**Hand-over after the visit to the regional hospitals' purchasing body**

Their central pharmacies sort medicine packs into patient trays by hand. They want a small ceiling-hung delta picking robot with four axes over each feeder belt. They buy by open tender: a five-year framework, 120 robots a year, lowest compliant price. Our cost should stay under €6,000 without the control cabinet.

**Work**
- Payload 1 kg, gripper included; working diameter 500 mm.
- The mounting face is 560 mm above the belt. Over the whole diameter, the bare spindle tip must reach from 35 mm below the belt's surface to 45 mm above it.
- A 25/305/25 mm cycle, there and back, in 0.6 s with 1 kg; repeatability ±0.2 mm.
- Turn a 1 kg load, 100 mm across, by 180° in 0.2 s.
- Bear 60 N down and 50 N sideways at the tool.
- 3,500 hours a year. Wearing parts last that long, and their technicians change them with hand tools, robot in place.

**Place**
- Dry room, 18 to 28 °C, wiped but not washed. No fingers in the drives.
- ISO 10218-1. The arms stay up when power goes, and can be freed by hand after a stop.
- 230 V; drives rated at 1,230 W in all.
- Fixed body within a 600 mm circle; 25 kg at most.

**Must fit**
- Their frame: threads for three M16 on a 126 mm circle and four M8 on a 160 mm circle, one M8 standing 9° counterclockwise of an M16 from above; a central M8 for a lifting eye.
- Their tools: a 35 mm square face with four M3 on a 28 mm square, and an 8 mm spindle end with an M5 vacuum port. Vacuum comes by 4 mm hose.

We weld, turn, grind, mill and work sheet. Regular suppliers do castings, forgings, extrusions, mouldings, rubber, composites, heat treatment, coatings and electronics.

The designer's answer:

## What 1 kg across 500 mm asks

- **Height.** I put the shoulders 135 mm under the mounting face and the spindle tip 60 mm under the platform's ball joints. The joints then work 313 to 408 mm below the shoulders.
- **Speed.** 305 mm in 0.3 s, speeding up and slowing down evenly, peaks at 2 × 0.305 / 0.3 = 2.0 m/s, and a little more to make room for the lifts.
- **Turning.** A 1 kg disc has ½ × 1 × 0.05² = 0.00125 kg·m². Half a turn in 0.2 s needs 4π / 0.2² = 314 rad/s², so 0.39 N·m and 1,800°/s.
- **Strength.** 1 kg at 5 g, at the worst place: the lower rim of the working range.

## Five choices that fix the layout

| Choice | Taken | Rejected, and why |
|---|---|---|
| Forearm | 400 mm: side swing asin(266/400) = 41.7° | 350 mm: 49.5°, beyond the 42° that the ball joints allow |
| Shoulder gear | Planetary, 20:1 | 40:1 moves the elbow at only 1.06 m/s, too slow for a stroke that ends at the rim. A strain-wave gear has no backlash, but costs more |
| Tool turning | Motor on the platform | A telescopic shaft from shoulder height must stretch from 313 to 479 mm and bend 39°; it adds wearing joints |
| Body | Small base with three covered drives under it | One round housing over everything would be about 530 mm across |
| Drive covers | Moulded | Folded sheet needs no mould, but 1,800 covers over the contract can carry one |

## Three shoulders in a pinwheel

Each shoulder axis lies 90 mm from the centre, with a 135 mm upper arm. Within the working range the arms go from 40° up to 89.5° down; the limits are 40° and 90°. Each arm's middle plane lies 16 mm beside the centre, which is included in the side swing above.

Motor and reducer lie in line along the axis. The far edge of a cover is √(122² + 226²) + 7 = 264 mm from the centre, so the fixed body fits a 528 mm circle.

| Shoulder | Needed | Available |
|---|---|---|
| Torque, rms | 14 N·m (estimate, to be tested) | 17, the drives' limit for heat; 24 rated |
| Torque, peak | 23 N·m (estimate, to be tested) | 70; the reducer allows 72 |
| Speed at the elbow | about 1.7 m/s, midway on a stroke that ends at the rim | 900°/s × 135 mm = 2.1 m/s |

A 400 W motor on each shoulder and 30 W at the tool use the 1,230 W exactly. Each shoulder motor has a spring-applied brake.

Polyurethane blocks stop a lug on each arm half a degree beyond its limits. The upper arm is pocketed 7075: a 4 mm top chord and a 5.5 mm lower one, which carries most of the rods' side load. Seven M5 screws hold it by friction: 7 × 7 kN × 0.15 × 15.75 mm = 116 N·m, against 70.

## Ball joints that technicians can renew

At the lower rim a rod pulls 420 N.

- **Tube.** 12 × 10 mm carbon tube has 34.6 mm² of section, so it sees 12 MPa. It is a stock size.
- **Seat.** A one-piece acetal liner snaps over a 12 mm ball, and the aluminium cup holds it shut. Pressure is 420 / (12 × 5.2) = 6.7 MPa. A wire ring locks liner and cup together. There are no springs to preload and wear the seat.
- **Stud.** The 5 mm neck sees 420 × 7.3 / 12.3 = about 250 MPa, so the studs are hardened stainless steel.

## A spindle without gears

The torque motor's magnet ring sits directly on the hollow tool shaft. It gives 0.5 N·m rated and 1.5 peak, against 0.39. An encoder on the same shaft reads the tool's angle. With 50 N at the tip, the lower bearing carries 50 × 102.5 / 47.5 = 108 N. Vacuum enters through a rotary union on top.

The platform is a 4 mm plate with 4 mm ribs under its lobes, which carry the load past the windows.

## Pieces, materials and processes

| Pieces | Material | Process, and what it asks |
|---|---|---|
| Base, brackets | 6061 | Milled from plate; the three bracket seats are cut in one set-up. The 63 mm cavity saves mass under a 12 mm roof |
| Upper arms, platform | 7075-T6 | Milled; rounded window roots, broken edges |
| Side panels, floor plates, hatch | 5052 sheet | Laser-cut, flat, no bends |
| Drive covers | PC-ABS | Moulded; 2 mm walls, 0.5° draft |
| Gaskets, grommets | Foam, nitrile | Cut from sheet |
| Buffers | Polyurethane, 95 Shore A | Milled from plate, no mould |
| Ball studs | Stainless 420 | Turned, milled, hardened, ground |
| Sockets; liners | 6061; acetal | Turned; sockets also milled, then bonded to the tubes |
| Wrist housing, tool flange | 6061 | Turned and milled |
| End shield, terminal box | 6061 | Milled |
| Tool shaft | Stainless 303 | Turned, journals ground |
| Junction board | FR4 | Etched and populated |

Sharp edges would cut a hand that lifts or wipes the robot. The outer edges of the base, the brackets, the terminal box and all sheet parts are therefore broken by 0.3 mm, and the wrist housing's corners are turned down to 51.2 mm. Edges that are still drawn sharp on these parts, such as those of the buffers' bosses, are broken by hand before anodising. The tool flange, which stays bare, has its edges broken by hand too.

Servos, reducers, torque motor, encoder, bearings, tubes, connectors and fasteners are bought. The reducer needs a square mounting flange, since a round one of 86 mm is wider than the 83 mm bracket.

## Getting power down to a moving platform

Two 19-pole connectors enter the base, one for the shoulder motors' power and the earths, and one for everything at 48 V or less. Motor leads run through the base and down each cover's neck. The tool's cable and the vacuum hose follow the rear arm and one rod, with loops at the joints. The cable has a plug at each end, so it changes without opening the robot.

## Assembly and service

1. Bond the rods in one jig, which sets 400 mm between the ball centres.
2. With the base upside down, fit board, terminals, connectors, floor plates and brackets.
3. Add buffers, reducers, arms, motors and covers. Each arm's dowel is pressed in on the bench, so that no pressing force goes through the reducer's bearings.
4. Plug in the leads and close the hatch.
5. Build the spindle into the platform, snap on the rods and zero each arm with a gauge pin.

To renew a joint, the technician unscrews the rod with its two studs, using a 10 mm spanner. A nut and a sleeve then draw each stud out of the rod's cup, and the worn liner with it.

## Check against the brief

Neither of the two changes that I ask for below is in the model that follows yet, and each of them holds up its release.

| Target | Verdict |
|---|---|
| 500 mm diameter | Met: 41.7° of swing at the rim, 42° allowed |
| Tip 35 mm below to 45 mm above the belt | Met: 43 and 52 mm |
| 1 kg; 60 N down, 50 N sideways | Missed: arm and platform are estimated at 100 and 95 MPa, against 100 to 110 endured. That is too little margin overhead, so both must be thickened where they are stressed most; by how much has to be worked out, and the added mass loads the drives |
| 0.6 s cycle | To be tested |
| ±0.2 mm | To be tested; 3 arcmin at the reducer is 0.12 mm at the elbow |
| 180° in 0.2 s | One turn: met by calculation, 0.39 of 1.5 N·m. Turning on every 0.3 s stroke: to be tested for heat, as it takes 0.32 rms before friction, and the drive allows 0.35 |
| Wearing parts last 3,500 h | To be tested; estimate 4,000 h |
| Change them in place, by hand | Met: a 10 mm spanner, a nut and a sleeve |
| Drives closed to fingers, wiping only | Met by covers, gaskets and panels |
| 18 to 28 °C | To be tested; the drives reach an estimated 28 + 36 = 64 °C |
| ISO 10218-1 | Missed, as a freed arm can drop a rod until the cords below are worked out; the rest is to be tested with the cabinet |
| Arms stay up, freed by hand | Staying up: to be tested. Freeing by hand: missed, as a freed arm can drop a rod until the cords below are worked out. The release button needs the cabinet's 24 V for three brakes of 0.3 A, so the cabinet holds a battery that gives it 0.9 A when the mains is off |
| 230 V, 1,230 W | Met |
| 600 mm circle | Met: 528 mm |
| 25 kg | Met: 19 kg, estimated |
| Frame and tool interfaces | Met: three M16 on 2 × 63 = 126 mm, four M8 on 2 × 80 = 160 mm, one of them 195° − 186° = 9° counterclockwise of an M16, and a central M8; 35 mm face with M3 on a 28 mm square, 8 mm spindle end with M5, 4 mm hose |
| €6,000 | Not costed, which has to be done at 120 a year before release; served by planetary gears, stock tubes, flat sheet panels and moulded covers |

Trade-offs I accept, save where I ask for a change:

- **Closed covers run warm.** Steady picking makes 26 W in a drive; at 1.4 K/W that is 36 K. The drives limit torque to 17 N·m rms, so the rated 24 is not for continuous use.
- **The stops bound each arm alone.** The controller must check all three together. Past 45° of side swing a liner tears and its rod drops off. One arm alone, past about 85° down, can meet a rod. No controller guards arms that are freed by hand, so a short steel cord must tie each end of every rod to its arm or the platform, and unhook for new liners. The cords bend with every 0.6 s cycle, 21 million times in 3,500 h, and mustn't catch between cup and stud or on the wrist plug. Their length, strength and life have to be worked out and tested; they add some moving mass.
- **Clearances are small:** 2.3 mm from an arm to the power plug with its buffer squeezed, and 1.7 mm from a rod to the wrist plug.
- **The cover's mould** still has sharp inside corners and a delicate shut-off at the neck.

design.py (build123d, millimetres) builds the pieces and their assembly, and ends with product, the parts list, where each made piece names the folder of its shop programs. Its other words: bodies: what moves as one, the first standing still; joins: how the copies of a body hold; joints: a tree, each at 0 in the pose drawn; loops: pins that close a linkage; couples: gears, screws, belts and cables; cables: drawn only; order: each copy with the way it comes from, and how far; show: about six seconds of the product at work; stands: false if it is held, hung or bolted down; mounted: what a wall, door or bench holds; yearly: how many are made in a year; spec: the ratings, loads, sizes and flows of such a product; drives: what moves each axis; tools: tool points with their payload. Part 1 of 3:

FILE: design.py
"""Hanging four-axis delta picking robot: 500 mm working diameter, 1 kg payload.

Each of the three sectors has its own frame: x outward along the upper arm, y along the shoulder axis toward the motor.
"""
import math
from functools import cache

from build123d import *


# ---- Axes and links
TOP = 560  # mounting face above the conveyor, on which the tool's tip stands
SECTORS = (0, 120, 240)
SHOULDER_R, SHOULDER_Z = 90, TOP - 135
ARM_L, ARM_OFFSET = 135, 16  # shoulder to ball line; the arm's middle plane beside the centre
ROD_L, PAIR, PLATFORM_R = 400, 76, 52
SWING_UP, SWING_DOWN, SWING_SIDE = 40, 90, 42  # they give a working cylinder of 500 x 95, from 313 under the shoulders
POSE = Vector(-13, 15, 60)  # middle of the platform's ball plane
TOOL_ANGLE = 150

# ---- Threads: pitch, and clearance hole
PITCH = {3: 0.5, 4: 0.7, 5: 0.8, 6: 1, 8: 1.25, 16: 2}
CLEAR = {3: 3.4, 4: 4.5, 5: 5.5, 8: 9}
FINE_PITCH = 1  # M8 x 1 and M12 x 1
LEAD_IN, SMALL_LEAD_IN = 0.4, 0.25
BROKEN_EDGE = 0.3  # on outer edges that a hand can meet; those drawn sharp are broken by hand before anodising

# ---- Base (z = 0 is its underside)
BASE_H, BASE_SIDE = 75, 87.5
BASE_Z = TOP - BASE_H
BLOCK_Y, BLOCK_X, BLOCK_TIP = 35, 151, (162, 62)
NOTCH_R = 8.5  # round inside corner beside each block
MOUNT_R, MOUNT_ANGLE, MOUNT_DEPTH = 63, 66, 26  # three M16
AUX_R, AUX_ANGLE, AUX_DEPTH = 80, 15, 8  # four M8
EYE_DEPTH, EYE_BOSS_D, EYE_BOSS_H = 14, 15, 6  # the middle M8 seats a DIN 580 lifting eye, over a boss on the cavity's ceiling
CAVITY_SIDE, CAVITY_H, CAVITY_R, LOBE_R, PAD_X, PAD_Y = 82, 63, 8.5, 22, 10, 33
RELIEF_X, RELIEF_W, RELIEF_H, RELIEF_R = 100, 24, 19.5, 6.5  # room for each arm with its upper buffer squeezed
SEAT_L, SEAT_W, SEAT_H, SEAT_R = 120, 32, 24, 6.5  # recess for the bracket's ears
CHANNEL_Y, CHANNEL_W, CHANNEL_X = 77, 14, (-4, 114)  # cable way beside it
FLOOR_T, FLOOR_STEP, FLOOR_END = 2.28, 2.3, 127
CORNER_SCREW, PAD_SCREW, HATCH_SCREW = (93.5, 33), (20, 62), (20, 45)
FLOOR_GAP, FLOOR_FINGER, FLOOR_STRIP, FLOOR_LOBE = 0.5, 7, 79, 44  # the floor plates' play, and their inner edges
HATCH_EDGE, HATCH_R = 84, 3  # the hatch laps under all three
WINDOW, WINDOW_SIZE, WINDOW_R = (-31, 38), (62, 36), 7  # service windows behind two panels
SIDE_CUT = 16  # depth of the cuts through the side walls
PANEL_T, PANEL_START = 1.52, -85.5
PANEL_NOTCH = ((-55, 0), (-55, 6), (-83, RELIEF_H + 1))  # beside the arm's relief
PANEL_SCREWS = ((130.5, 10.5), (-45.5, 10.5))
REAR_SCREWS = PANEL_SCREWS + ((130.5, 68), (-45.5, 68))
BUTTON, AIR_INLET = (-46, 32), (-16, 32)  # on the rear panel
FITTING_HOLE, NUT_AF, NUT_H = 12.3, 15, 3  # for the M12 threads of button, air inlet, gland and socket
HATCH_SOCKET, HOSE_GLAND = (30, 18), (14, -12)  # in the hatch, sector 2
TERMINALS, TERMINAL_SIZE, TERMINAL_FOOT, TERMINAL_SCREW_X = (-4, 19), (61, 14, 12), (75, 3), 34  # on the cavity's ceiling, sector 2
LEAD_PLUG, LEAD_PLUG_PITCH, LEAD_PLUG_IN = (19, 11, 16), 20, 8  # four poles for each motor
EARTH, BOND, HATCH_STUD = (-20, 50), (0, 62), (2, 3)  # sector 2: the supply's earth and the hatch's bonding wire on the cavity's ceiling, and that wire on the hatch
HOLDER, HOLDER_SIZE, HOLDER_SCREW_X, CELL_PITCH = (-25, 56), (57, 47, 17.5), 15, 15  # sector 1
CEILING_THREAD, LUG_T, LUG_L, LUG_BARREL, WASHER_T = 8, 0.8, 16, 5, 0.8

# ---- Connectors on the left side, MIL-DTL-5015 shells 22 and 20: place, flange, screw square, body behind, coupling nut, back shell
# The third arm passes under the power plug, and stays clear of it with its upper buffer squeezed.
CONNECTOR_Z, FLANGE_T, CONNECTOR_BACK = 43, 3.2, 15
POWER = dict(x=-52, flange=41.3, screws=31.75, body=31.5, hole=32.5, barrel=34.9, nut=40.5, nut_from=6, shell=35, cone_from=32, tip=20, length=68.5)
SIGNAL = dict(x=-11, flange=38.1, screws=29.4, body=28.5, hole=29.5, barrel=31.75, nut=37.3, nut_from=10, shell=29, cone_from=34, tip=16, length=59)
NUT_TO = 24.5

# ---- Junction board on the cavity's ceiling, sector 3, parts downward
BOARD_T, SPACER_H = 1.6, 6
BOARD_OUTLINE = ((-6, 8.5), (26.5, 8.5), (56, 38), (56, 76), (-6, 76))
BOARD_HOLES, BOARD_HOLE_D = ((-1, 13), (34, 23), (32, 71), (-1, 71)), 3.2
HEADERS = {"power": (13.5, 25.5), "wrist": (17, 35.5), "signal": (16, 13), "cells": (41, 35), "button": (33, 59),
           "brake 1": (10, 68), "brake 2": (21, 68), "brake 3": (44, 68), "encoder 1": (7, 46), "encoder 2": (24, 46), "encoder 3": (41, 46)}
HEADER_H = {**dict.fromkeys(HEADERS, 7), "power": 10, "wrist": 10, "button": 11}

# ---- Bracket (origin on the shoulder axis, z = 0 is the face toward the arm)
BRACKET_Y, BRACKET_T, BRACKET_W, BRACKET_DROP, BRACKET_R = 39, 30, 83, 50, 8
BRACKET_TOP = BASE_Z + SEAT_H - SHOULDER_Z
EAR_T, EAR_L, EAR_R, EAR_RELIEF = 13, 118, 7, 5
EAR_SCREW_X, EAR_SCREW_Z, DOWEL_X, DOWEL_D, DOWEL_DEPTH = 50, 8, 25, 6, 10
WEB_T, POCKET, POCKET_R = 14, 73, 12
HEAD_BORE, HEAD_DEPTH = 9.5, 6  # for M5 heads
COVER_SCREWS = [(x, y) for x in (-35, 35) for y in (-41.5, 41.5)]
# A lug on the arm runs between two polyurethane blocks, each keyed into a boss of the bracket. Arm, rotor, platform and payload at full speed bring
# 25 J to the lower one (12 mm or 16 degrees, 4.1 kN on the lug, 36 N m through the reducer) and 13 J to the upper one (5 degrees, 7.5 kN, 54 N m).
LUG_FOOT, LUG_R, LUG_ANGLE, LUG_ROOT, OVERRUN = (41.5, 12), 42, 40, 0.8, 0.5  # middles of the lug's lower and upper face
STOP_W, STOP_H, STOP_CORNER, BOSS_L, BUFFER_L = 16, 12, 2, 19, {"lower": 30, "upper": 8}  # lug, bosses and buffers
KEY_D, KEY_AT, KEY_NECK, KEY_ROUND, KEY_SQUEEZE = 8, 6, 5, 1.6, 0.3  # a buffer's tail in its boss
ZERO_HOLE, ZERO_PIN, ZERO_DEPTH = (37, 19), 4, 8  # a gauge pin through the arm into the bracket holds the arm level while its encoder is zeroed

# ---- Motor cover (z = 0 is its face on the gasket)
GASKET_T, GASKET_SET, FOOT_D = 1.5, 1, 6  # foam, squeezed by a third until the cover's four feet land
GROMMET_W, GROMMET_Z, GROMMET_T = 55.5, (-0.8, 19.7), 5  # shuts the neck round the leads
COVER_Y = BRACKET_Y + BRACKET_T + GASKET_SET
COVER_AF, COVER_L, COVER_FLANGE = BRACKET_W, 155.5, 3
DRAFT = 0.5  # the tube narrows toward its cap
COVER_WALL, WELL_D, WELL_WALL = 2, 6.5, 1.6  # wells for the upper screws' heads
CAP_D, CAP_H, CAP_R = 78, 7.5, 7
HOOD_T, HOOD_TOP, HOOD_BLEND, FOOT_BLEND, NECK_W, NECK_TOP = 20, 48, 6, 3, 56, 59.7

# ---- Planetary reducer, size 64, 20:1 (z = 0 is its output face)
REDUCER_Y, REDUCER_L, REDUCER_PILOT, REDUCER_FLANGE, REDUCER_PCD = 23, 88, 64, 72, 79  # ordered with a square flange: a round one of 86 is wider than the bracket
OUTPUT_PILOT, OUTPUT_PCD, OUTPUT_PIN = 40, 31.5, 5  # bolt circle of ISO 9409-1-31.5
OUTPUT_HOLES = [22.5 + 45 * k for k in range(8)]  # the last is the dowel's
MODULE, RING_TEETH, SUN_TEETH = 0.7, 72, (18, 24)
PLANET_TEETH = [(RING_TEETH - sun) // 2 for sun in SUN_TEETH]
STAGE_RATIO = [1 + RING_TEETH / sun for sun in SUN_TEETH]
ORBIT = [MODULE * (sun + planet) / 2 for sun, planet in zip(SUN_TEETH, PLANET_TEETH)]
PLANET_Z, PLANET_W, PLANET_PIN = (46.5, 27), (7, 12), 7
MESH_GAP = 0.1  # the gears are drawn without teeth, at their pitch circles less this

# ---- Servo motor, 60 mm frame (z = 0 is its mounting face)
MOTOR_Y = REDUCER_Y + REDUCER_L
MOTOR_SQUARE, MOTOR_CORNERS, MOTOR_PILOT, MOTOR_PCD, MOTOR_SHAFT, MOTOR_FLANGE = 60, 76, 50, 70, 14, 7
FRAME_END, BRAKE_END, MOTOR_L = 66, 98, 118
LEAD_H = 33.5  # leads above the axis
LEADS = {"power": dict(d=6, x=-10, z=40, lane=19), "encoder": dict(d=5, x=1.5, z=99, lane=12.5), "brake": dict(d=4, x=11.5, z=74, lane=6.5)}
PLUG_L, PLUG_H = 12, 7  # the flying-lead type: its leads are moulded in, and are parted inside the base

# ---- Upper arm (origin on the shoulder axis, x toward the elbow, +z is its outer face)
ARM_T, HUB_R, CREST_X, HEEL, HEEL_R, BELLY = 20, 35, 80, (22, -35), 40, (76, -18.5)
CHORD, BOSS_R, ELBOW_WEB_R, ARM_FILLET = 4, 31, 25, 3.5
LOWER_CHORD, CHORD_ROOT_R = 5.5, 8  # the lower chord carries most of the rods' side load, and is blended into the rib
RIB_X, RIB_LEAN, RIB_T, SMALL_WINDOW_TOP = 50, 12, 9.5, 9
RECESS_D, RECESS_DEPTH = 48, 6
PILOT_DEPTH = ARM_OFFSET + ARM_T / 2 - REDUCER_Y
PIN_D, PIN_L, PIN_DEPTH = OUTPUT_PIN - 0.01, 18, 7.5  # an h8 dowel, pressed so deep into a blind hole of the hub; it slides into the flange's H7 hole
BARREL_D, BARREL_L, BARREL_ROUND, STUD_BOSS_D, STUD_BOSS_H = 25, 44, 2, 15, 4

# ---- Ball joint and tube (origins at the ball's centre)
# An unslit acetal liner is snapped over the greased ball, and the cup's bore holds it shut. The rod's load falls square on the ball's equator: 2 MPa as a rule, 7 at most.
# A round-wire ring, half in the liner and half in the cup, locks the two together. Past 45 degrees of side swing the liner tears at its groove, and the rod drops off.
# The liners are the wearing parts: a rod is pushed on by hand and comes off with its studs, which then draw the worn liners out.
BALL_D, NECK_D, NECK_R, NECK_TO, STUD_HEX, HEX_FROM, STUD_THREAD, STUD_DEPTH = 12, 5, 1, 7.5, 10, 11, 11, 13
STUD_SEAT = (PAIR - BARREL_L) / 2
STUD_CONE, HEX_CORNERS = 8.5, 11  # the hexagon's corners are turned down to clear the cup
STUD_RELIEF, STUD_RELIEF_L, STUD_RELIEF_R = 4.6, 2, 0.5
CUP_D, CUP_FACE, CUP_BLEND, SLEEVE_D, SLEEVE_END, RAMP_FROM, RAMP_TO, RAMP_R = 18, 3.2, 20, 14, 55, 16, 27, 8
CUP_BORE, CUP_LEAD_IN, GREASE_D, GREASE_Z = 14, 0.6, 9.5, -6.4  # the lead-in is at 30 degrees, and closes the ring
LINER_Z, LINER_PLAY, LINER_FLARE, SEAT_PLAY, BALL_SEAT_Z = (-4.3, 2), 0.01, 12.8, 0.02, (-3.6, 1.6)  # its mouth is 0.4 smaller than the ball
RING_WIRE, RING_Z, RING_GAP = 1, -2.8, 5.4  # DIN 7993 B 14, as it sits in the cup
CUP_GROOVE, CUP_GROOVE_Z = CUP_BORE + RING_WIRE, (-3.35, -2.25)  # the groove diameter of DIN 7993 B 14, with square flanks that can't close the ring
LINER_GROOVE, LINER_GROOVE_Z, LINER_GROOVE_R = 11.9, (-3.3, -2.2), 0.5  # takes the whole wire while the cup is pushed on
TUBE_D, TUBE_BORE, TUBE_FROM, GLUE_GAP, VENT_D = 12, 10, 27, 0.1, 1.5
# The tube is 1 short of the lower socket's floor. Each rod cures with its cups' bores on the two pins of one jig, which sets its length and clocks its cups.
TUBE_L = ROD_L - 2 * TUBE_FROM - 1

# ---- Platform (origin in the ball plane)
PLATE_Z, BAR, BAR_CHAMFER, WAIST = (-6, -2), 12, 1.5, 32
LOBE_WINDOW, LOBE_WINDOW_R, TIE_HOLE_X, TIE_HOLE_D, SMALL_HOLE, SMALL_HOLE_D = (26, 39.5, 28), 3, 42.7, 2, (24.3, 6), 1.5
# Ribs under the lobes carry the bars past the windows: 1 kg at 5 g works their corners at 36 MPa in the middle of the working cylinder, and 95 at its lower rim.
UNDER_Z, UNDER_W, UNDER_END, UNDER_WAIST_R, UNDER_ROOT_R, UNDER_CORNER = -10, 38, 49, 25, 9, 3
SHIELD_PILOT, BEARING_STOP_D = 28, 21

# ---- Fourth axis (heights above the ball plane)
# Direct drive: the torque motor's rotor and the encoder's ring sit on the tool shaft, so one reading gives the tool's angle and commutates the motor.
WRIST_AF, WRIST_TOP, WRIST_ROUND, WRIST_OPENING, WRIST_SCREW_R = 45, 58, 8, 16, 22.5
WRIST_CORNERS = 51.2  # the hexagon's corners are turned down, so that they can't cut a hand
STATOR_D, STATOR_Z, ENCODER_D, ENCODER_Z = 38, (1, 35), 34, (37.5, 40)
MAGNET_D, MAGNET_BORE, MAGNET_Z, BOND_GAP = 24, 14, (5, 31), 0.04
LOWER_BEARING, UPPER_BEARING = (12, 24, 6), (12, 21, 5)  # 6901 and 6801
BEARING_SEAT, UPPER_SEAT = LOWER_BEARING[1] + 0.03, UPPER_BEARING[1] + 0.03  # outer rings bonded
JOURNAL_D = LOWER_BEARING[0] + 0.005  # k5; each inner ring is pressed on by itself, up to a shoulder
LOWER_BEARING_Z, UPPER_BEARING_Z = PLATE_Z[1] - LOWER_BEARING[2], ENCODER_Z[1]
SHAFT_TOP = UPPER_BEARING_Z + UPPER_BEARING[2]
SHAFT_COLLAR, ROTOR_SHOULDER, SHOULDER_FROM = 15, 17, 1
SHIELD_LUG_TOP, SHIELD_LUG_W, SHIELD_LUG_ANGLES = 12, 8, [90 * k - 10 for k in range(4)]  # the end shield's four bright lugs stand in slots of the housing's foot
SHIELD_Z, SHIELD_PLAY, SHIELD_NIP, SHIELD_RELIEF, SHIELD_RELIEF_X = (-7.8, 0.5), 0.05, 0.03, 5, 15.5  # the housing's screws clamp it by the lugs
FLAT_Z, FLAT_AT, SET_SCREW_Z, AIR_BORE_Z = (-31, -15), 5.3, (-19, -27), -19
LEAD_HOLE_Z, LEAD_HOLE_D, AIR_PORT_Z, AIR_PORT_D = (STATOR_Z[1] + ENCODER_Z[0]) / 2, 6, 51.5, 8.5  # in the rear face
BOX_W, BOX_Z, BOX_DEPTH, BOX_WALL, BOX_FRONT, BOX_ROOM_TOP, BOX_R = 24, (5.5, 47), 14, 2, 4, 40, 3.5  # terminal box on the rear face
BOX_SCREWS, BOX_SOCKET_Z = ((-8, 43.5), (8, 43.5)), 15  # the plug lies low over the bar, and the rods swing over it
SOCKET_BACK, SOCKET_NOSE, CABLE_PLUG_L = 10, 13, 46  # M12 connectors to IEC 61076-2-113
COLLAR_D, COLLAR_TOP, COLLAR_BLEND, NOSE_D = 34, -11, 3, 15.5
TOOL_SQUARE, TOOL_Z, TOOL_HOLES, TOOL_CORNER = 35, (-39.5, -35), 28, 2
STUB_D, STUB_FROM, TIP_Z = 8, -34, -60
FLANGE_BORE = LOWER_BEARING_Z - STUB_FROM + 0.4
SLIP = 0.02  # play of a spigot or pin that slides in
PRESS = 0.02  # off the hole of a dowel that is pressed in

# ---- Ties for the fourth axis' cable and hose
WRIST_CABLE_D, HOSE_D, TIE_W, TIE_T = 5, 4, 2.5, 0.8
ARM_TIE_X, ROD_TIES, PLUG_TIE_Z, PLUG_TIE_ANGLE = 70, (80, 150, 220), 25, -10
HOSE_LANE = ((7.4, 20), (10.8, -14))  # through the plug's tie: beside the plug, under the rods' sweep, and wide of its coupling nut

LOW, HIGH = (Align.CENTER, Align.CENTER, Align.MIN), (Align.CENTER, Align.CENTER, Align.MAX)


def polar(radius, angle):
    return radius * math.cos(math.radians(angle)), radius * math.sin(math.radians(angle))


def turned(point, angle):
    return tuple(Vector(point).rotate(Axis.Z, angle))[:len(point)]


def around(points):
    """A sector's points, repeated in all three sectors."""
    return [turned(point, angle) for angle in SECTORS for point in points]


def on_side(distance, y):
    """Where the line at y meets the neighbouring sector's side, which lies at that distance from the centre."""
    return (distance + y / 2) / math.cos(math.radians(30)), y


def square(size):
    return [(x * size / 2, y * size / 2) for x, y in ((1, 1), (-1, 1), (-1, -1), (1, -1))]


def corners_at(sketch, points):
    return [v for v in sketch.vertices() if any(math.dist((v.X, v.Y), point) < 0.01 for point in points)]


def half_section(*points):
    """A profile of (radius, z) corners, to be revolved about Z."""
    with BuildSketch(Plane.XZ) as profile:
        with BuildLine():
            Polyline(*points, close=True)
        make_face()
    return profile.sketch


def ring(outer, inner, z0, z1):
    return half_section((inner / 2, z0), (outer / 2, z0), (outer / 2, z1), (inner / 2, z1))


def bore(d, depth, lead_in=0):
    """A hole down from each current location."""
    Cylinder(d / 2, depth, align=HIGH, mode=Mode.SUBTRACT)
    if lead_in:
        Cone(d / 2, d / 2 + lead_in, lead_in, align=HIGH, mode=Mode.SUBTRACT)


def core_depth(depth, pitch):
    return depth + 2 * pitch


def tapped(d, depth, pitch=None):
    """A tapped hole down from each current location, with its core hole running on."""
    pitch = pitch or PITCH[d]
    bore(d, depth)
    bore(d - pitch, core_depth(depth, pitch))


def break_ends(part, top=math.inf):
    """Break the outer edges round a plate's two faces, up to that y, so that they can't cut a hand."""
    for end in (0, -1):
        rim = part.faces().sort_by(Axis.Z)[end].outer_wire().edges()
        chamfer([edge for edge in rim if edge.center().Y < top], BROKEN_EDGE)


def side_face(angle, y=BASE_SIDE):
    """The outside of a sector's side: x runs against the sector's x, y upward."""
    return Plane(turned((0, y, 0), angle), turned((-1, 0, 0), angle), turned((0, 1, 0), angle))


def on_face(points):
    return [(-x, z) for x, z in points]


def connector_screws(size):
    return [(size["x"] + x, CONNECTOR_Z + z) for x, z in square(size["screws"])]


# ---- Base and what it holds

NOTCH = on_side(BASE_SIDE, BLOCK_Y)
SEAT_Y = BRACKET_Y + BRACKET_T / 2
NECK_X = SHOULDER_R - NECK_W / 2
EAR_SCREWS = [(SHOULDER_R + x, SEAT_Y + y) for x in (-EAR_SCREW_X, EAR_SCREW_X) for y in (-EAR_SCREW_Z, EAR_SCREW_Z)]
DOWELS = [(SHOULDER_R + x, SEAT_Y) for x in (-DOWEL_X, DOWEL_X)]
FLOOR_SCREWS, HATCH_SCREWS = around([CORNER_SCREW, PAD_SCREW]), around([HATCH_SCREW])
MOUNT_HOLES = around([polar(MOUNT_R, MOUNT_ANGLE)])
AUX_HOLES = [polar(AUX_R, AUX_ANGLE + 90 * k) for k in range(4)]
HOLDER_SCREWS = [(HOLDER[0] + x, HOLDER[1]) for x in (-HOLDER_SCREW_X, HOLDER_SCREW_X)]
TERMINAL_SCREWS = [turned((TERMINALS[0] + x, TERMINALS[1]), 120) for x in (-TERMINAL_SCREW_X, TERMINAL_SCREW_X)]
EARTH_SCREWS = [turned(point, 120) for point in (EARTH, BOND)]
SPACERS = [turned((-x, y), 240) for x, y in BOARD_HOLES]
SIDE_SCREWS = {0: REAR_SCREWS, 120: PANEL_SCREWS + tuple(connector_screws(POWER) + connector_screws(SIGNAL)), 240: PANEL_SCREWS}
SIDE_THREAD, EAR_THREAD, FLOOR_THREAD = 9.5, 19, 10


def base_outline():
    with BuildSketch() as outline:
        Polygon(*around([NOTCH, (BLOCK_X, BLOCK_Y), BLOCK_TIP, (BLOCK_X, BASE_SIDE)]), align=None)
        fillet(corners_at(outline, around([NOTCH])), NOTCH_R)
        fillet(corners_at(outline, around([(BLOCK_X, BLOCK_Y), BLOCK_TIP, (BLOCK_X, BASE_SIDE)])), 1)
    return outline.sketch


def cavity_outline():
    with BuildSketch() as outline:
        Polygon(*around([on_side(CAVITY_SIDE, PAD_Y), (PAD_X, PAD_Y), (PAD_X, CAVITY_SIDE)]), align=None)
        fillet(corners_at(outline, around([(PAD_X, PAD_Y), (PAD_X, CAVITY_SIDE)])), CAVITY_R)
        fillet(corners_at(outline, around([on_side(CAVITY_SIDE, PAD_Y)])), LOBE_R)
    return outline.sketch


def relief_outline():
    with BuildSketch() as outline:
        with Locations((RELIEF_X, ARM_OFFSET)):
            RectangleRounded(40, RELIEF_W, RELIEF_R, align=(Align.MIN, Align.CENTER))
    return outline.sketch


def seat_outline():
    """One sector's recess for the bracket, with the cable channel beside it."""
    left = SHOULDER_R - SEAT_L / 2
    with BuildSketch() as outline:
        with Locations((SHOULDER_R, SEAT_Y)):
            RectangleRounded(SEAT_L, SEAT_W, SEAT_R)
        with Locations((sum(CHANNEL_X) / 2, CHANNEL_Y)):
            SlotOverall(CHANNEL_X[1] - CHANNEL_X[0], CHANNEL_W)
        with Locations((left, SEAT_Y)):
            Rectangle(CHANNEL_X[1] - left, CHANNEL_Y - SEAT_Y, align=Align.MIN)
    return outline.sketch


def step_outline():
    """What is set back for the floor plates: all but the three corner blocks."""
    with BuildSketch() as outline:
        Polygon(*around([(FLOOR_END, 0), (FLOOR_END, SEAT_Y), (NECK_X, SEAT_Y), (NECK_X, BASE_SIDE + 20)]), align=None)
    return outline.sketch


def make_base():
    with BuildPart() as base:
        extrude(base_outline(), BASE_H)
        break_ends(base)
        extrude(cavity_outline(), CAVITY_H, mode=Mode.SUBTRACT)
        with Locations((0, 0, CAVITY_H)):
            Cylinder(EYE_BOSS_D / 2, EYE_BOSS_H, align=HIGH)
        for angle in SECTORS:
            extrude(seat_outline().rotate(Axis.Z, angle), SEAT_H, mode=Mode.SUBTRACT)
            extrude(relief_outline().rotate(Axis.Z, angle), RELIEF_H, mode=Mode.SUBTRACT)
        extrude(step_outline(), FLOOR_STEP, mode=Mode.SUBTRACT)
        for points, size, depth, z in ((around(EAR_SCREWS), 8, EAR_THREAD, SEAT_H), (FLOOR_SCREWS + HATCH_SCREWS, 4, FLOOR_THREAD, FLOOR_STEP),
                                       (SPACERS + HOLDER_SCREWS + TERMINAL_SCREWS, 3, CEILING_THREAD, CAVITY_H), (EARTH_SCREWS, 4, CEILING_THREAD, CAVITY_H)):
            with Locations([Location((x, y, z), (180, 0, 0)) for x, y in points]):
                tapped(size, depth)
        with Locations([Location((x, y, SEAT_H), (180, 0, 0)) for x, y in around(DOWELS)]):
            bore(DOWEL_D - PRESS, DOWEL_DEPTH, LEAD_IN)
            bore(DOWEL_D - 0.2, DOWEL_DEPTH + 1.5)
        with Locations(Plane.XY.offset(BASE_H)):
            with Locations(MOUNT_HOLES):
                tapped(16, MOUNT_DEPTH)
            with Locations(AUX_HOLES):
                tapped(8, AUX_DEPTH)
            tapped(8, EYE_DEPTH)
        with BuildSketch(side_face(0), side_face(240)):
            with Locations(on_face([WINDOW])):
                RectangleRounded(*WINDOW_SIZE, WINDOW_R)
        extrude(amount=-SIDE_CUT, mode=Mode.SUBTRACT)
        for size in (POWER, SIGNAL):
            with Locations(side_face(120) * Pos(-size["x"], CONNECTOR_Z)):
                bore(size["hole"], SIDE_CUT)
        for angle, points in SIDE_SCREWS.items():
            with Locations([side_face(angle) * Pos(point) for point in on_face(points)]):
                tapped(3, SIDE_THREAD)
    return base.part


def side_panel(holes):
    with BuildPart() as panel:
        with BuildSketch() as outline:
            Polygon((BLOCK_X, 0), (BLOCK_X, BASE_H), (PANEL_START, BASE_H), (PANEL_START, PANEL_NOTCH[-1][1]), *PANEL_NOTCH[::-1], align=None)
            fillet(corners_at(outline, ((BLOCK_X, 0), *PANEL_NOTCH)), 2)
            for point, d in holes:
                with Locations(point):
                    Circle(d / 2, mode=Mode.SUBTRACT)
        extrude(amount=PANEL_T)
        break_ends(panel)
    return panel.part


def make_front_panel():
    return side_panel([(point, CLEAR[3]) for point in SIDE_SCREWS[240]])


def make_connector_panel():
    return side_panel([(point, CLEAR[3]) for point in SIDE_SCREWS[120]] + [((size["x"], CONNECTOR_Z), size["hole"]) for size in (POWER, SIGNAL)])


def make_rear_panel():
    return side_panel([(point, CLEAR[3]) for point in SIDE_SCREWS[0]] + [(BUTTON, FITTING_HOLE), (AIR_INLET, FITTING_HOLE)])


def make_floor_plate():
    """One of three. It shuts a cable channel and the cavity's lobe over the next arm, and leaves the brackets' screws free."""
    edge, inner, outer, end = BASE_SIDE - FLOOR_GAP, BRACKET_Y - FLOOR_GAP, COVER_Y + FLOOR_GAP, RELIEF_X - FLOOR_GAP
    ear, neck = SHOULDER_R - SEAT_L / 2 - FLOOR_GAP, NECK_X - FLOOR_GAP
    corner = (end, 2 * (end * math.cos(math.radians(30)) - edge))
    lobe = [turned(point, 120) for point in (corner, (end, inner), (FLOOR_LOBE, inner), (FLOOR_LOBE, 0), on_side(FLOOR_STRIP, 0))]
    with BuildPart() as plate:
        with BuildSketch() as outline:
            Polygon((FLOOR_FINGER, FLOOR_STRIP), (FLOOR_FINGER, inner), (ear, inner), (ear, outer), (neck, outer), (neck, edge), *lobe, align=None)
            fillet(outline.vertices(), 1)
            with Locations(turned(CORNER_SCREW, 120), PAD_SCREW, HATCH_SCREW):
                Circle(CLEAR[4] / 2, mode=Mode.SUBTRACT)
        extrude(amount=FLOOR_T)
        break_ends(plate)
    return plate.part


def make_hatch():
    """Drops straight down between the drives, and frees the board, the terminals, the earth screws and the brackets' inner screws."""
    beside = SHOULDER_R - BRACKET_W / 2 - FLOOR_GAP
    lap = BASE_SIDE - HATCH_EDGE
    with BuildPart() as hatch:
        with BuildSketch() as outline:
            Polygon(*around([on_side(HATCH_EDGE, lap), (beside, lap), (beside, HATCH_EDGE)]), align=None)
            fillet(outline.vertices(), HATCH_R)
            with Locations(*HATCH_SCREWS, turned(HATCH_STUD, 120)):
                Circle(CLEAR[4] / 2, mode=Mode.SUBTRACT)
            with Locations(around([PAD_SCREW])):
                Circle(CLEAR[8] / 2, mode=Mode.SUBTRACT)  # round the heads of the floor plates' screws
            with Locations(turned(HATCH_SOCKET, 120), turned(HOSE_GLAND, 120)):
                Circle(FITTING_HOLE / 2, mode=Mode.SUBTRACT)
        extrude(amount=FLOOR_T)
        break_ends(hatch)
    return hatch.part


def make_junction_board():
    with BuildPart() as board:
        with BuildSketch():
            Polygon(*BOARD_OUTLINE, align=None)
            with Locations(BOARD_HOLES):
                Circle(BOARD_HOLE_D / 2, mode=Mode.SUBTRACT)
        extrude(amount=BOARD_T)
    return board.part


def make_spacer():
    with BuildPart() as spacer:
        with BuildSketch():
            RegularPolygon(2.75, 6, major_radius=False)
        extrude(amount=SPACER_H)
        Cylinder(1.5, 5, align=HIGH)
        with Locations((0, 0, SPACER_H)):
            bore(3, 5)
    return spacer.part


CELL_D, CELL_L, CELL_Z = 14.2, 50.5, 10.2


def make_cell_holder():
    with BuildPart() as holder:
        Box(*HOLDER_SIZE, align=LOW)
        with Locations((0, 0, CELL_Z)), GridLocations(0, CELL_PITCH, 1, 3):
            Cylinder(CELL_D / 2, CELL_L, rotation=(0, 90, 0), mode=Mode.SUBTRACT)
            Box(CELL_L, CELL_D, CELL_D, align=LOW, mode=Mode.SUBTRACT)
        with Locations((0, 0, HOLDER_SIZE[2] - 5)), GridLocations(HOLDER_SIZE[0], 0, 2, 1):
            Box(1, 10, 1.6, mode=Mode.SUBTRACT)  # catches for the lid
        with Locations((0, 0, 2.5)), GridLocations(2 * HOLDER_SCREW_X, 0, 2, 1):
            bore(CLEAR[3], 2.5)
            Cone(1.5, 3.4, 1.9, align=HIGH, mode=Mode.SUBTRACT)
            Cylinder(3.4, CELL_Z, align=LOW, mode=Mode.SUBTRACT)
    return holder.part


def make_holder_lid():
    with BuildPart() as lid:
        with Locations((0, 0, 1.5)):
            Box(HOLDER_SIZE[0] + 2, HOLDER_SIZE[1] + 2, 4, align=HIGH)
        Box(*HOLDER_SIZE, align=HIGH, mode=Mode.SUBTRACT)
        end = HOLDER_SIZE[0] / 2
        with BuildSketch(Plane.XZ):
            Polygon((end, -4.2), (end - 0.4, -4.2), (end, -5.6), (end + 1, -5.6), (end + 1, 1.5), (end, 1.5), align=None)
            mirror(about=Plane.YZ)
        extrude(amount=4, both=True)
    return lid.part


def make_cell():
    with BuildPart() as cell:
        revolve(half_section((0, 0), (CELL_D / 2, 0), (CELL_D / 2, CELL_L - 1.5), (2.5, CELL_L - 1.5), (2.5, CELL_L), (0, CELL_L)))
    return cell.part


def make_earth_lug():
    with BuildPart() as lug:
        revolve(ring(9, 4.3, 0, LUG_T))
        with Locations((7, 0, 0)):
            Box(8, 4, LUG_T, align=LOW)
        with Locations((LUG_L - 4, 0, LUG_BARREL / 2)):
            Cylinder(LUG_BARREL / 2, 8, rotation=(0, 90, 0))
    return lug.part


def make_earth_washer():
    with BuildPart() as washer:
        revolve(ring(8, 4.3, 0, WASHER_T))  # drawn without its teeth
    return washer.part


def make_terminal_block():
    with BuildPart() as block:
        Box(*TERMINAL_SIZE, align=LOW)
        Box(TERMINAL_FOOT[0], TERMINAL_SIZE[1], TERMINAL_FOOT[1], align=LOW)
        with Locations((0, 0, TERMINAL_SIZE[2])), GridLocations(LEAD_PLUG_PITCH, 0, 3, 1):
            Box(*LEAD_PLUG[:2], LEAD_PLUG_IN, align=HIGH, mode=Mode.SUBTRACT)
        with Locations((0, 0, TERMINAL_FOOT[1])), GridLocations(2 * TERMINAL_SCREW_X, 0, 2, 1):
            bore(CLEAR[3], TERMINAL_FOOT[1])
    return block.part


def make_lead_plug():
    with BuildPart() as plug:
        Box(*LEAD_PLUG, align=LOW)  # drawn without its contacts, latch and coding keys
        chamfer(plug.edges().group_by(Axis.Z)[0], 0.5)
    return plug.part


def make_cable_socket():
    with BuildPart() as socket:  # pins on the wrist, sleeves in the hatch: both are drawn alike
        revolve(half_section((0, -SOCKET_BACK), (4, -SOCKET_BACK), (4, -7), (6, -7), (6, SOCKET_NOSE), (0, SOCKET_NOSE)))
        with BuildSketch():
            RegularPolygon(NUT_AF / 2, 6, major_radius=False)
        extrude(amount=NUT_H)
    return socket.part


def make_cable_plug():
    with BuildPart() as plug:
        revolve(half_section((6, 5), (7.25, 5), (7.25, 17), (TUBE_D / 2, 17), (TUBE_D / 2, 32), (3.5, CABLE_PLUG_L), (0, CABLE_PLUG_L), (0, SOCKET_NOSE), (6, SOCKET_NOSE)))
    return plug.part


def connector_socket(size):
    with BuildPart() as socket:
        with BuildSketch():
            RectangleRounded(size["flange"], size["flange"], 1.5)
            with Locations(square(size["screws"])):
                Circle(CLEAR[3] / 2, mode=Mode.SUBTRACT)
        extrude(amount=FLANGE_T)
        Cylinder(size["body"] / 2, CONNECTOR_BACK, align=HIGH)
        Cylinder(size["barrel"] / 2, NUT_TO - 6, align=LOW)
    return socket.part


def connector_plug(size):
    nut, shell, tip, inside = size["nut"] / 2, size["shell"] / 2, size["tip"] / 2, size["barrel"] / 2
    with BuildPart() as plug:
        revolve(half_section((inside, size["nut_from"]), (nut - 1, size["nut_from"]), (nut, size["nut_from"] + 1), (nut, NUT_TO - 1), (nut - 1, NUT_TO),
                             (shell, NUT_TO), (shell, size["cone_from"]), (tip, size["length"]), (tip - 1.2, size["length"]),
                             (tip - 1.2, size["cone_from"]), (0, size["cone_from"]), (0, NUT_TO - 6), (inside, NUT_TO - 6)))
    return plug.part


def make_release_button():
    with BuildPart() as button:
        revolve(half_section((0, -18), (5, -18), (5, -14), (6, -14), (6, 0), (7.5, 0), (7.5, 1), (6.5, 2), (4.5, 2), (4.5, 3.5), (0, 3.5)))
    return button.part


def make_air_inlet():
    with BuildPart() as inlet:
        revolve(half_section((2, -18), (6, -18), (6, 4), (4.5, 4), (4.5, 8), (2, 8)))
        with BuildSketch():
            RegularPolygon(7, 6, major_radius=False)
            Circle(2, mode=Mode.SUBTRACT)
        extrude(amount=4)
    return inlet.part


def make_floor_gland():
    with BuildPart() as gland:  # drawn open; its cap closes the seal on the line and takes the pull
        revolve(half_section((3.25, -8), (6, -8), (6, 5.5), (8.35, 5.5), (8.35, 16), (6, 22), (3.25, 22)))
        with BuildSketch():
            RegularPolygon(7.5, 6, major_radius=False)
            Circle(3.25, mode=Mode.SUBTRACT)
        extrude(amount=3.5)
    return gland.part


# ---- Shoulder: bracket, gasket and cover

REDUCER_SCREWS = [polar(REDUCER_PCD / 2, 45 + 90 * k) for k in range(4)]
MOTOR_SCREWS = [polar(MOTOR_PCD / 2, 45 + 90 * k) for k in range(4)]
LUG_FACES = {"lower": (LUG_FOOT, -90, SWING_DOWN + OVERRUN), "upper": (polar(LUG_R, LUG_ANGLE), LUG_ANGLE + 90, -SWING_UP - OVERRUN)}  # middle, the way it pushes, droop at the buffer
BUFFERS = {name: Rot(0, 0, droop) * Pos(-x, y) * Rot(0, 0, 180 - push) for name, ((x, y), push, droop) in LUG_FACES.items()}  # struck faces; x runs into the buffer
BOSSES = [place * Pos(BUFFER_L[name], 0) for name, place in BUFFERS.items()]
BRACKET_ZERO = (-ZERO_HOLE[0], ZERO_HOLE[1])
COVER_THREAD = 10


def bracket_outline():
    under = BRACKET_TOP - EAR_T
    with BuildSketch() as outline:
        with Locations((0, -BRACKET_DROP)):
            Rectangle(BRACKET_W, BRACKET_DROP + under, align=(Align.CENTER, Align.MIN))
        fillet(outline.vertices().group_by(Axis.Y)[0], BRACKET_R)
        with Locations((0, under)):
            Rectangle(EAR_L, EAR_T, align=(Align.CENTER, Align.MIN))
        with Locations((-BRACKET_W / 2, under - EAR_RELIEF), (BRACKET_W / 2, under - EAR_RELIEF)):
            Circle(EAR_RELIEF, mode=Mode.SUBTRACT)
    return outline.sketch


def ear_outline():
    with BuildSketch() as outline:
        RectangleRounded(EAR_L, BRACKET_T, EAR_R)
    return outline.sketch


def dowel_slot():
    """The second dowel only clocks the bracket, so the dowels' distance needn't be exact."""
    with BuildSketch() as slot:
        with Locations((DOWEL_X, 0)):
            SlotCenterToCenter(1.5, DOWEL_D + SLIP)
    return slot.sketch


def boss_outlines():
    with BuildSketch() as outlines:
        with Locations(BOSSES):
            RectangleRounded(BOSS_L, STOP_W, STOP_CORNER, align=(Align.MIN, Align.CENTER))
    return outlines.sketch


def keyhole(grow=0):
    """Behind a boss's face, which lies at x = 0, with a stub of the buffer before it."""
    with BuildSketch() as hole:
        RectangleRounded(KEY_AT, STOP_W, KEY_NECK / 2, align=(Align.MAX, Align.CENTER))
        Rectangle(KEY_AT, KEY_NECK + grow, align=(Align.MIN, Align.CENTER))
        with Locations((KEY_AT, 0)):
            Circle((KEY_D + grow) / 2)
        fillet([v for v in hole.vertices() if abs(abs(v.Y) - (KEY_NECK + grow) / 2) < 0.01], KEY_ROUND)
    return hole.sketch

def make_bracket():
    top = Plane((0, BRACKET_TOP, BRACKET_T / 2), (1, 0, 0), (0, 1, 0))
    with BuildPart() as bracket:
        extrude(bracket_outline(), BRACKET_T)
        extrude(top * ear_outline(), -BRACKET_TOP - BRACKET_DROP, mode=Mode.INTERSECT)
        break_ends(bracket, BRACKET_TOP / 2)  # the ears are out of reach in the base
        extrude(boss_outlines(), -STOP_H)
        for place in BOSSES:
            extrude(place * keyhole(), -STOP_H, mode=Mode.SUBTRACT)
        with BuildSketch(Plane.XY.offset(WEB_T)):
            RectangleRounded(POCKET, POCKET, POCKET_R)
        extrude(amount=BRACKET_T, mode=Mode.SUBTRACT)
        with Locations((0, 0, WEB_T)):
            bore(REDUCER_PILOT, WEB_T, LEAD_IN)
        with Locations([(x, y, BRACKET_T) for x, y in COVER_SCREWS]):
            tapped(3, COVER_THREAD)
        with Locations([Location((x, y, 0), (180, 0, 0)) for x, y in REDUCER_SCREWS]):
            bore(CLEAR[5], WEB_T)
            bore(HEAD_BORE, HEAD_DEPTH)
        with Locations(Location(BRACKET_ZERO, (180, 0, 0))):
            bore(ZERO_PIN, ZERO_DEPTH, SMALL_LEAD_IN)
            bore(ZERO_PIN - 0.2, ZERO_DEPTH + 1)
        with Locations(top):
            with GridLocations(2 * EAR_SCREW_X, 2 * EAR_SCREW_Z, 2, 2):
                bore(CLEAR[8], EAR_T)
            with Locations((-DOWEL_X, 0)):
                bore(DOWEL_D + SLIP, DOWEL_DEPTH + 1, LEAD_IN)
                bore(DOWEL_D - 0.2, DOWEL_DEPTH + 2.5)
        extrude(top * dowel_slot(), -DOWEL_DEPTH - 1, mode=Mode.SUBTRACT)
        chamfer(bracket.faces().sort_by(Axis.Y)[-1].inner_wires().filter_by(lambda wire: len(wire.edges()) > 2).edges(), LEAD_IN)
    return bracket.part


def cover_outline(inset=0):
    """The cover's foot: the bracket's lower part, with a neck that rises to the base. Inside the wall, the neck is open."""
    sweep = (BRACKET_W - NECK_W) / 2
    with BuildSketch() as outline:
        with Locations((0, inset - BRACKET_DROP)):
            Rectangle(BRACKET_W - 2 * inset, BRACKET_DROP + NECK_TOP, align=(Align.CENTER, Align.MIN))
        fillet(outline.vertices().group_by(Axis.Y)[0], BRACKET_R - inset)
        with Locations((-BRACKET_W / 2, HOOD_TOP + sweep), (BRACKET_W / 2, HOOD_TOP + sweep)):
            Circle(sweep + inset, mode=Mode.SUBTRACT)
    return outline.sketch


def cover_tube(inset=0):
    with BuildPart() as tube:
        with BuildSketch():
            RegularPolygon(COVER_AF / 2 - inset, 8, major_radius=False, rotation=22.5)
        extrude(amount=COVER_L - inset, taper=DRAFT)
    return tube.part


def blended_tube(plate_t, radius, inset=0):
    """The octagonal tube on an oversize plate, with a fillet between them."""
    with BuildPart() as tube:
        Box(2 * COVER_AF, 2 * COVER_AF, plate_t - inset, align=LOW)
        add(cover_tube(inset))
        fillet(tube.faces().filter_by(Plane.XY).sort_by(Axis.Z)[1].inner_wires()[0].edges(), radius + inset)
    return tube.part


def cover_cap(inset=0):
    with BuildPart() as cap:
        with Locations((0, 0, COVER_L - inset)):
            Cylinder(CAP_D / 2 - inset, CAP_H, align=LOW)
        fillet(cap.edges().sort_by(Axis.Z)[-1], CAP_R - inset)
    return cap.part


def cover_hollow():
    """The room for the motor, and the hood over it that leads the cables up into the base."""
    boss = WELL_D / 2 + WELL_WALL
    with BuildPart() as hollow:
        add(blended_tube(HOOD_T, HOOD_BLEND, COVER_WALL))
        split(bisect_by=Plane.XZ, keep=Keep.BOTTOM)
        with BuildSketch():
            add(cover_outline(COVER_WALL))
            with Locations([(x + math.copysign(boss, x), y + 2 * boss) for x, y in COVER_SCREWS if y > 0]):
                RectangleRounded(4 * boss, 6 * boss, boss, mode=Mode.SUBTRACT)
        extrude(amount=2 * HOOD_T, taper=DRAFT, mode=Mode.INTERSECT)
        add(cover_tube(COVER_WALL))
        add(cover_cap(COVER_WALL))
    return hollow.part


def make_cover():
    well = HOOD_T - COVER_FLANGE
    with BuildPart() as cover:
        add(blended_tube(HOOD_T, HOOD_BLEND))
        split(bisect_by=Plane.XZ, keep=Keep.BOTTOM)
        add(blended_tube(COVER_FLANGE, FOOT_BLEND))
        extrude(cover_outline(), 2 * HOOD_T, taper=DRAFT, mode=Mode.INTERSECT)
        add(cover_tube())
        chamfer(cover.faces().sort_by(Axis.Z)[-1].edges(), 0.8)
        add(cover_cap())
        add(cover_hollow(), mode=Mode.SUBTRACT)
        with Locations([(x, y, COVER_FLANGE) for x, y in COVER_SCREWS]):
            Cylinder(FOOT_D / 2, COVER_FLANGE + GASKET_SET, align=HIGH)
            bore(CLEAR[3], COVER_FLANGE + GASKET_SET)
            Cone(WELL_D / 2, WELL_D / 2 + well * math.tan(math.radians(DRAFT)), well, align=LOW, mode=Mode.SUBTRACT)
    return cover.part


def make_gasket():
    """Gasket, grommet and panels keep fingers and dirt out; the robot is not for washing down."""
    with BuildPart() as gasket:
        with BuildSketch():
            add(cover_outline())
            RectangleRounded(POCKET, POCKET, POCKET_R, mode=Mode.SUBTRACT)
            with Locations(COVER_SCREWS):
                Circle(FOOT_D / 2 + 0.3, mode=Mode.SUBTRACT)
        extrude(amount=GASKET_T)
    return gasket.part


def make_grommet():
    """Slit to go over the three leads, and held between the bracket and the hood. y runs along the cover."""
    with BuildPart() as grommet:
        with BuildSketch():
            with Locations((0, GROMMET_Z[0])):
                Rectangle(GROMMET_W, GROMMET_Z[1] - GROMMET_Z[0], align=(Align.CENTER, Align.MIN))
            for lead in LEADS.values():
                with Locations((lead["x"], CHANNEL_Y - COVER_Y)):
                    Circle(lead["d"] / 2, mode=Mode.SUBTRACT)
                    Rectangle(0.5, HOOD_T, align=(Align.CENTER, Align.MAX), mode=Mode.SUBTRACT)
        extrude(amount=GROMMET_T)
    return grommet.part


def buffer_outline(length):
    with BuildSketch() as outline:
        Rectangle(length, STOP_W, align=(Align.MIN, Align.CENTER))
        add(Pos(length, 0) * keyhole(KEY_SQUEEZE))
    return outline.sketch


def make_buffer():
    """95 Shore A. The arm passes 1 above it, and keeps it from buckling."""
    with BuildPart() as buffer:
        extrude(buffer_outline(BUFFER_L["lower"]), STOP_H)
    return buffer.part


def make_upper_buffer():
    with BuildPart() as buffer:
        extrude(buffer_outline(BUFFER_L["upper"]), STOP_H)
    return buffer.part


# ---- Planetary reducer, bought as one unit

SEAT_Z = BRACKET_Y + WEB_T - REDUCER_Y  # its mounting flange
CLAMP = Location((12, -4, 77), (90, 0, 0))  # the screw across the input hub's slit, reached from below


def motor_section():
    with BuildSketch() as section:
        Rectangle(MOTOR_SQUARE, MOTOR_SQUARE)
        Rectangle(MOTOR_CORNERS, MOTOR_CORNERS, rotation=45, mode=Mode.INTERSECT)
    return section.sketch


def ball_bearing(inner, outer, width):
    pitch_r, section = (inner + outer) / 4, (outer - inner) / 2
    with BuildPart() as bearing:
        revolve(ring(inner + 0.55 * section, inner, 0, width))
        revolve(ring(outer, outer - 0.55 * section, 0, width))
        with Locations((0, 0, width / 2)), PolarLocations(pitch_r, round(2 * math.pi * pitch_r / section / 1.3)):
            Sphere(0.3 * section)
    return bearing.part


def make_reducer_housing():
    gear = MODULE * RING_TEETH + MESH_GAP
    with BuildPart() as housing:
        revolve(ring(REDUCER_PILOT - SLIP, 0, 5, SEAT_Z))
        chamfer(housing.edges().sort_by(Axis.Z)[0], 0.5)
        with BuildSketch(Plane.XY.offset(SEAT_Z)):
            RectangleRounded(REDUCER_FLANGE, REDUCER_FLANGE, POCKET_R + 2)
        extrude(amount=10)
        revolve(ring(62, 0, SEAT_Z, REDUCER_L - 16))
        extrude(Pos(0, 0, REDUCER_L) * motor_section(), -16)
        revolve(half_section((0, 5), (29, 5), (29, 16), (27, 16), (27, 17), (29, 17), (29, 24), (gear / 2, 24), (gear / 2, 57), (17, 57), (17, 58), (18.5, 58),
                             (18.5, 66), (20, 66), (20, REDUCER_L - 4), (MOTOR_PILOT / 2, REDUCER_L - 4), (MOTOR_PILOT / 2, REDUCER_L), (0, REDUCER_L)), mode=Mode.SUBTRACT)
        with Locations([(x, y, SEAT_Z + 10) for x, y in REDUCER_SCREWS]):
            bore(5, 10)
        with Locations([(x, y, REDUCER_L) for x, y in MOTOR_SCREWS]):
            bore(4, 12)
        with Locations(CLAMP):
            Cylinder(4, MOTOR_SQUARE, align=LOW, mode=Mode.SUBTRACT)
    return housing.part


def make_reducer_flange():
    pilot = (OUTPUT_PILOT - SLIP) / 2
    with BuildPart() as flange:
        revolve(half_section((0, 4), (10, 4), (10, 0), (pilot - 0.5, 0), (pilot, 0.5), (pilot, 5), (24, 5), (24, 9), (22.5, 9), (22.5, 24), (24, 24), (24, 26.8), (0, 26.8)))
        with Locations((0, 0, 26.8)), PolarLocations(ORBIT[1], 3):
            Cylinder(PLANET_PIN / 2, PLANET_W[1] + 0.4, align=LOW)
        revolve(ring(46, 19, 39.2, 42))
        *screw_holes, dowel_hole = [Location((-x, y), (180, 0, 0)) for x, y in OUTPUT_POINTS]
        with Locations(screw_holes):
            bore(5, 12)
        with Locations(dowel_hole):
            bore(PIN_D + SLIP, 12)
    return flange.part


def make_reducer_carrier():
    with BuildPart() as carrier:
        revolve(ring(MODULE * SUN_TEETH[1] - MESH_GAP, 0, 27, 42.5))
        revolve(ring(44, 0, 42.5, 46.3))
        with Locations((0, 0, 46.3)), PolarLocations(ORBIT[0], 3):
            Cylinder(PLANET_PIN / 2, PLANET_W[0] + 0.4, align=LOW)
        revolve(ring(44, 15, 53.7, 56))
    return carrier.part


def planet(stage):
    with BuildPart() as wheel:
        revolve(ring(MODULE * PLANET_TEETH[stage] - MESH_GAP, PLANET_PIN + 0.05, 0, PLANET_W[stage]))
    return wheel.part


def make_reducer_input():
    sun = (MODULE * SUN_TEETH[0] - MESH_GAP) / 2
    with BuildPart() as hub:
        revolve(half_section((0, 46.5), (sun, 46.5), (sun, 56.2), (12.5, 56.2), (12.5, 65), (14, 65), (14, 69), (17, 69), (17, 82), (MOTOR_SHAFT / 2, 82), (MOTOR_SHAFT / 2, 57.7), (0, 57.7)))
        with Locations((12, 0, 76)):
            Box(12, 1, 14, mode=Mode.SUBTRACT)
        with Locations(CLAMP):
            bore(CLEAR[4], 4)
            bore(4, 16)
            Cylinder(3.75, 12, align=LOW, mode=Mode.SUBTRACT)
    return hub.part


def make_output_seal():
    with BuildPart() as seal:
        revolve(half_section((24.3, 0), (29.1, 0), (29.1, 3.5), (27.5, 3.5), (27.5, 1.2), (25.5, 1.2), (25.5, 3), (24.3, 3), (23.55, 2.2), (24.3, 1)))  # lip as moulded
    return seal.part


# ---- Servo motor with brake and encoder, bought as one unit

def fluted_section():
    with BuildSketch() as section:
        add(motor_section())
        with PolarLocations(MOTOR_PCD / 2 + 4, 4, 45):
            SlotOverall(17, 9, mode=Mode.SUBTRACT)
    return section.sketch


def make_motor_frame():
    with BuildPart() as frame:
        Cylinder(MOTOR_PILOT / 2, 3, align=HIGH)
        extrude(motor_section(), MOTOR_FLANGE)
        extrude(fluted_section(), FRAME_END)
        revolve(half_section((0, -3), (8, -3), (8, 0), (13, 0), (13, 1), (16, 1), (16, 11), (27.5, 11), (27.5, FRAME_END), (0, FRAME_END)), mode=Mode.SUBTRACT)
        with Locations([(x, y, MOTOR_FLANGE) for x, y in MOTOR_SCREWS]):
            bore(CLEAR[4], MOTOR_FLANGE)
    return frame.part


def make_motor_stator():
    with BuildPart() as stator:
        revolve(ring(55, 29, 19, 58))
        revolve(ring(51, 32, 12.5, 64.5))
    return stator.part


def make_motor_rotor():
    with BuildPart() as rotor:
        revolve(half_section((0, -30), (MOTOR_SHAFT / 2 - 0.5, -30), (MOTOR_SHAFT / 2, -29.5), (MOTOR_SHAFT / 2, -3), (7.5, -3), (7.5, 10), (9.5, 10), (9.5, 19), (14, 19), (14, 58),
                             (7, 58), (7, 67), (5, 67), (5, 85), (4, 85), (4, 106), (0, 106)))
    return rotor.part


def make_brake_housing():
    with BuildPart() as housing:
        extrude(Pos(0, 0, FRAME_END) * fluted_section(), BRAKE_END - FRAME_END)
        revolve(half_section((0, FRAME_END), (13, FRAME_END), (13, 75), (11, 75), (11, 76.5), (26, 76.5), (26, BRAKE_END), (0, BRAKE_END)), mode=Mode.SUBTRACT)
    return housing.part


def make_brake_magnet():
    with BuildPart() as brake:
        revolve(ring(52, 22, 76.5, 78.5))  # pressure plate
        revolve(ring(52, 22, 82, 84.5))  # armature
        revolve(ring(52, 14, 85, BRAKE_END))  # magnet with coil and springs
        with Locations((0, 0, 78.5)), PolarLocations(23.5, 3):
            Cylinder(2, 6.5, align=LOW)
    return brake.part


def make_brake_disc():
    with BuildPart() as disc:
        revolve(ring(41, 10, 78.6, 81.9))
        revolve(ring(18, 10, 77, 84))
    return disc.part


def make_encoder_board():
    with BuildPart() as encoder:
        revolve(ring(44, 38, BRAKE_END, 108))
        revolve(ring(44, 0, 108, 109.6))
        with Locations((13, 0, 108)):
            Box(6, 8, 1.2, align=HIGH)
    return encoder.part


def make_encoder_disc():
    with BuildPart() as disc:
        revolve(ring(14, 8, 100, 106))
        revolve(ring(33, 8, 105, 106))
    return disc.part


def make_encoder_cap():
    with BuildPart() as cap:
        revolve(ring(MOTOR_SQUARE, 0, BRAKE_END, MOTOR_L))
        fillet(cap.edges().sort_by(Axis.Z)[-1], 3)
        with Locations((0, 0, BRAKE_END)):
            Box(16, MOTOR_SQUARE / 2, MOTOR_L - BRAKE_END - 2, align=(Align.CENTER, Align.MIN, Align.MIN))
        revolve(ring(MOTOR_SQUARE - 5, 0, BRAKE_END, MOTOR_L - 2.5), mode=Mode.SUBTRACT)
    return cap.part


def motor_plug(lead):
    """A low moulded plug on top of the motor; its lead leaves toward -z."""
    with BuildPart() as plug:
        Box(lead["d"] + 3.5, PLUG_H, PLUG_L, align=(Align.CENTER, Align.MIN, Align.MIN))
        chamfer(plug.edges().filter_by(Axis.Z).group_by(Axis.Y)[-1], 1.2)
    return plug.part


# ---- Upper arm

CREST_R = ((ARM_L - CREST_X) ** 2 + HUB_R ** 2 - BARREL_D ** 2 / 4) / (2 * HUB_R - BARREL_D)  # the top chord runs tangent into the barrel
OUTPUT_POINTS = [polar(OUTPUT_PCD / 2, angle) for angle in OUTPUT_HOLES]


def arm_outline():
    lean = math.degrees(math.atan2(CREST_R - HUB_R, ARM_L - CREST_X))
    nose = Vector(ARM_L, 0) + Vector(polar(BARREL_D / 2, lean))
    chin = (ARM_L, -BARREL_D / 2)
    with BuildSketch() as outline:
        with BuildLine():
            ThreePointArc((0, HUB_R), (-HUB_R, 0), (0, -HUB_R))
            Line((0, -HUB_R), HEEL)
            ThreePointArc(HEEL, BELLY, chin)
            ThreePointArc(chin, (ARM_L + BARREL_D / 2, 0), nose)
            RadiusArc(nose, (CREST_X, HUB_R), -CREST_R)
            Line((CREST_X, HUB_R), (0, HUB_R))
        make_face()
        fillet(corners_at(outline, [HEEL]), HEEL_R)
    return outline.sketch


def arm_windows():
    with BuildSketch() as windows:
        add(arm_outline())
        offset(amount=-CHORD)
        add(Pos(0, LOWER_CHORD - CHORD) * windows.sketch, mode=Mode.INTERSECT)
        with Locations((RIB_X, 0)):
            Rectangle(RIB_T, 4 * HUB_R, rotation=RIB_LEAN, mode=Mode.SUBTRACT)
        with Locations((ARM_L, 0)):
            Circle(ELBOW_WEB_R, mode=Mode.SUBTRACT)
        Circle(BOSS_R, mode=Mode.SUBTRACT)
        Rectangle(2 * HUB_R, 2 * HUB_R, align=(Align.MAX, Align.CENTER), mode=Mode.SUBTRACT)
        with Locations((0, SMALL_WINDOW_TOP)):
            Rectangle(RIB_X - RIB_T / 2, HUB_R, align=Align.MIN, mode=Mode.SUBTRACT)
        fillet(windows.faces().sort_by(SortBy.AREA)[-1].vertices().sort_by(Axis.Y)[0], CHORD_ROOT_R)
        offset(amount=-ARM_FILLET)
        offset(amount=ARM_FILLET)
    return windows.sketch


def lug_outline():
    (x, y), half = LUG_FOOT, STOP_W / 2
    with BuildSketch() as outline:
        Polygon((x - half, y), (x + half, y), polar(LUG_R + half, LUG_ANGLE), polar(LUG_R - half, LUG_ANGLE), align=None)
        fillet(outline.vertices(), STOP_CORNER)
    return outline.sketch


def make_upper_arm():
    with BuildPart() as arm:
        with Locations((ARM_L, 0)):
            Cylinder(BARREL_D / 2, BARREL_L - 2 * STUD_BOSS_H)
            fillet(arm.edges().filter_by(GeomType.CIRCLE), BARREL_ROUND)
            Cylinder(STUD_BOSS_D / 2, BARREL_L)
        extrude(arm_outline(), ARM_T / 2, both=True)
        extrude(arm_windows(), ARM_T / 2, both=True, mode=Mode.SUBTRACT)
        extrude(Pos(0, 0, -ARM_T / 2) * lug_outline(), -STOP_H)
        fillet(arm.edges(Select.LAST).group_by(Axis.Z)[-1], LUG_ROOT)
        with Locations((0, 0, ARM_T / 2)):
            bore(RECESS_D, RECESS_DEPTH)
            with Locations(OUTPUT_POINTS[:-1]):
                bore(CLEAR[5], ARM_T)
            with Locations(ZERO_HOLE):
                bore(ZERO_PIN, ARM_T + STOP_H, SMALL_LEAD_IN)
        with Locations(Location((0, 0, -ARM_T / 2), (180, 0, 0))):
            bore(OUTPUT_PILOT, PILOT_DEPTH, LEAD_IN)
        with Locations(Location((*OUTPUT_POINTS[-1], PILOT_DEPTH - ARM_T / 2), (180, 0, 0))):
            bore(PIN_D - PRESS, PIN_DEPTH, LEAD_IN)
            bore(OUTPUT_PIN - 0.2, PIN_DEPTH + 1)
        with Locations(Location((ARM_L, 0, BARREL_L / 2)), Location((ARM_L, 0, -BARREL_L / 2), (180, 0, 0))):
            tapped(6, STUD_DEPTH)
    return arm.part


# ---- Forearm

VENT_Z = TUBE_FROM + VENT_D / 2 + 0.1  # lets the air out as the tube goes in
CUP_LEAD_DEPTH = CUP_LEAD_IN / math.tan(math.radians(30))


def stud_hexagon():
    with BuildSketch() as hexagon:
        RegularPolygon(STUD_HEX / 2, 6, major_radius=False)
    return hexagon.sketch
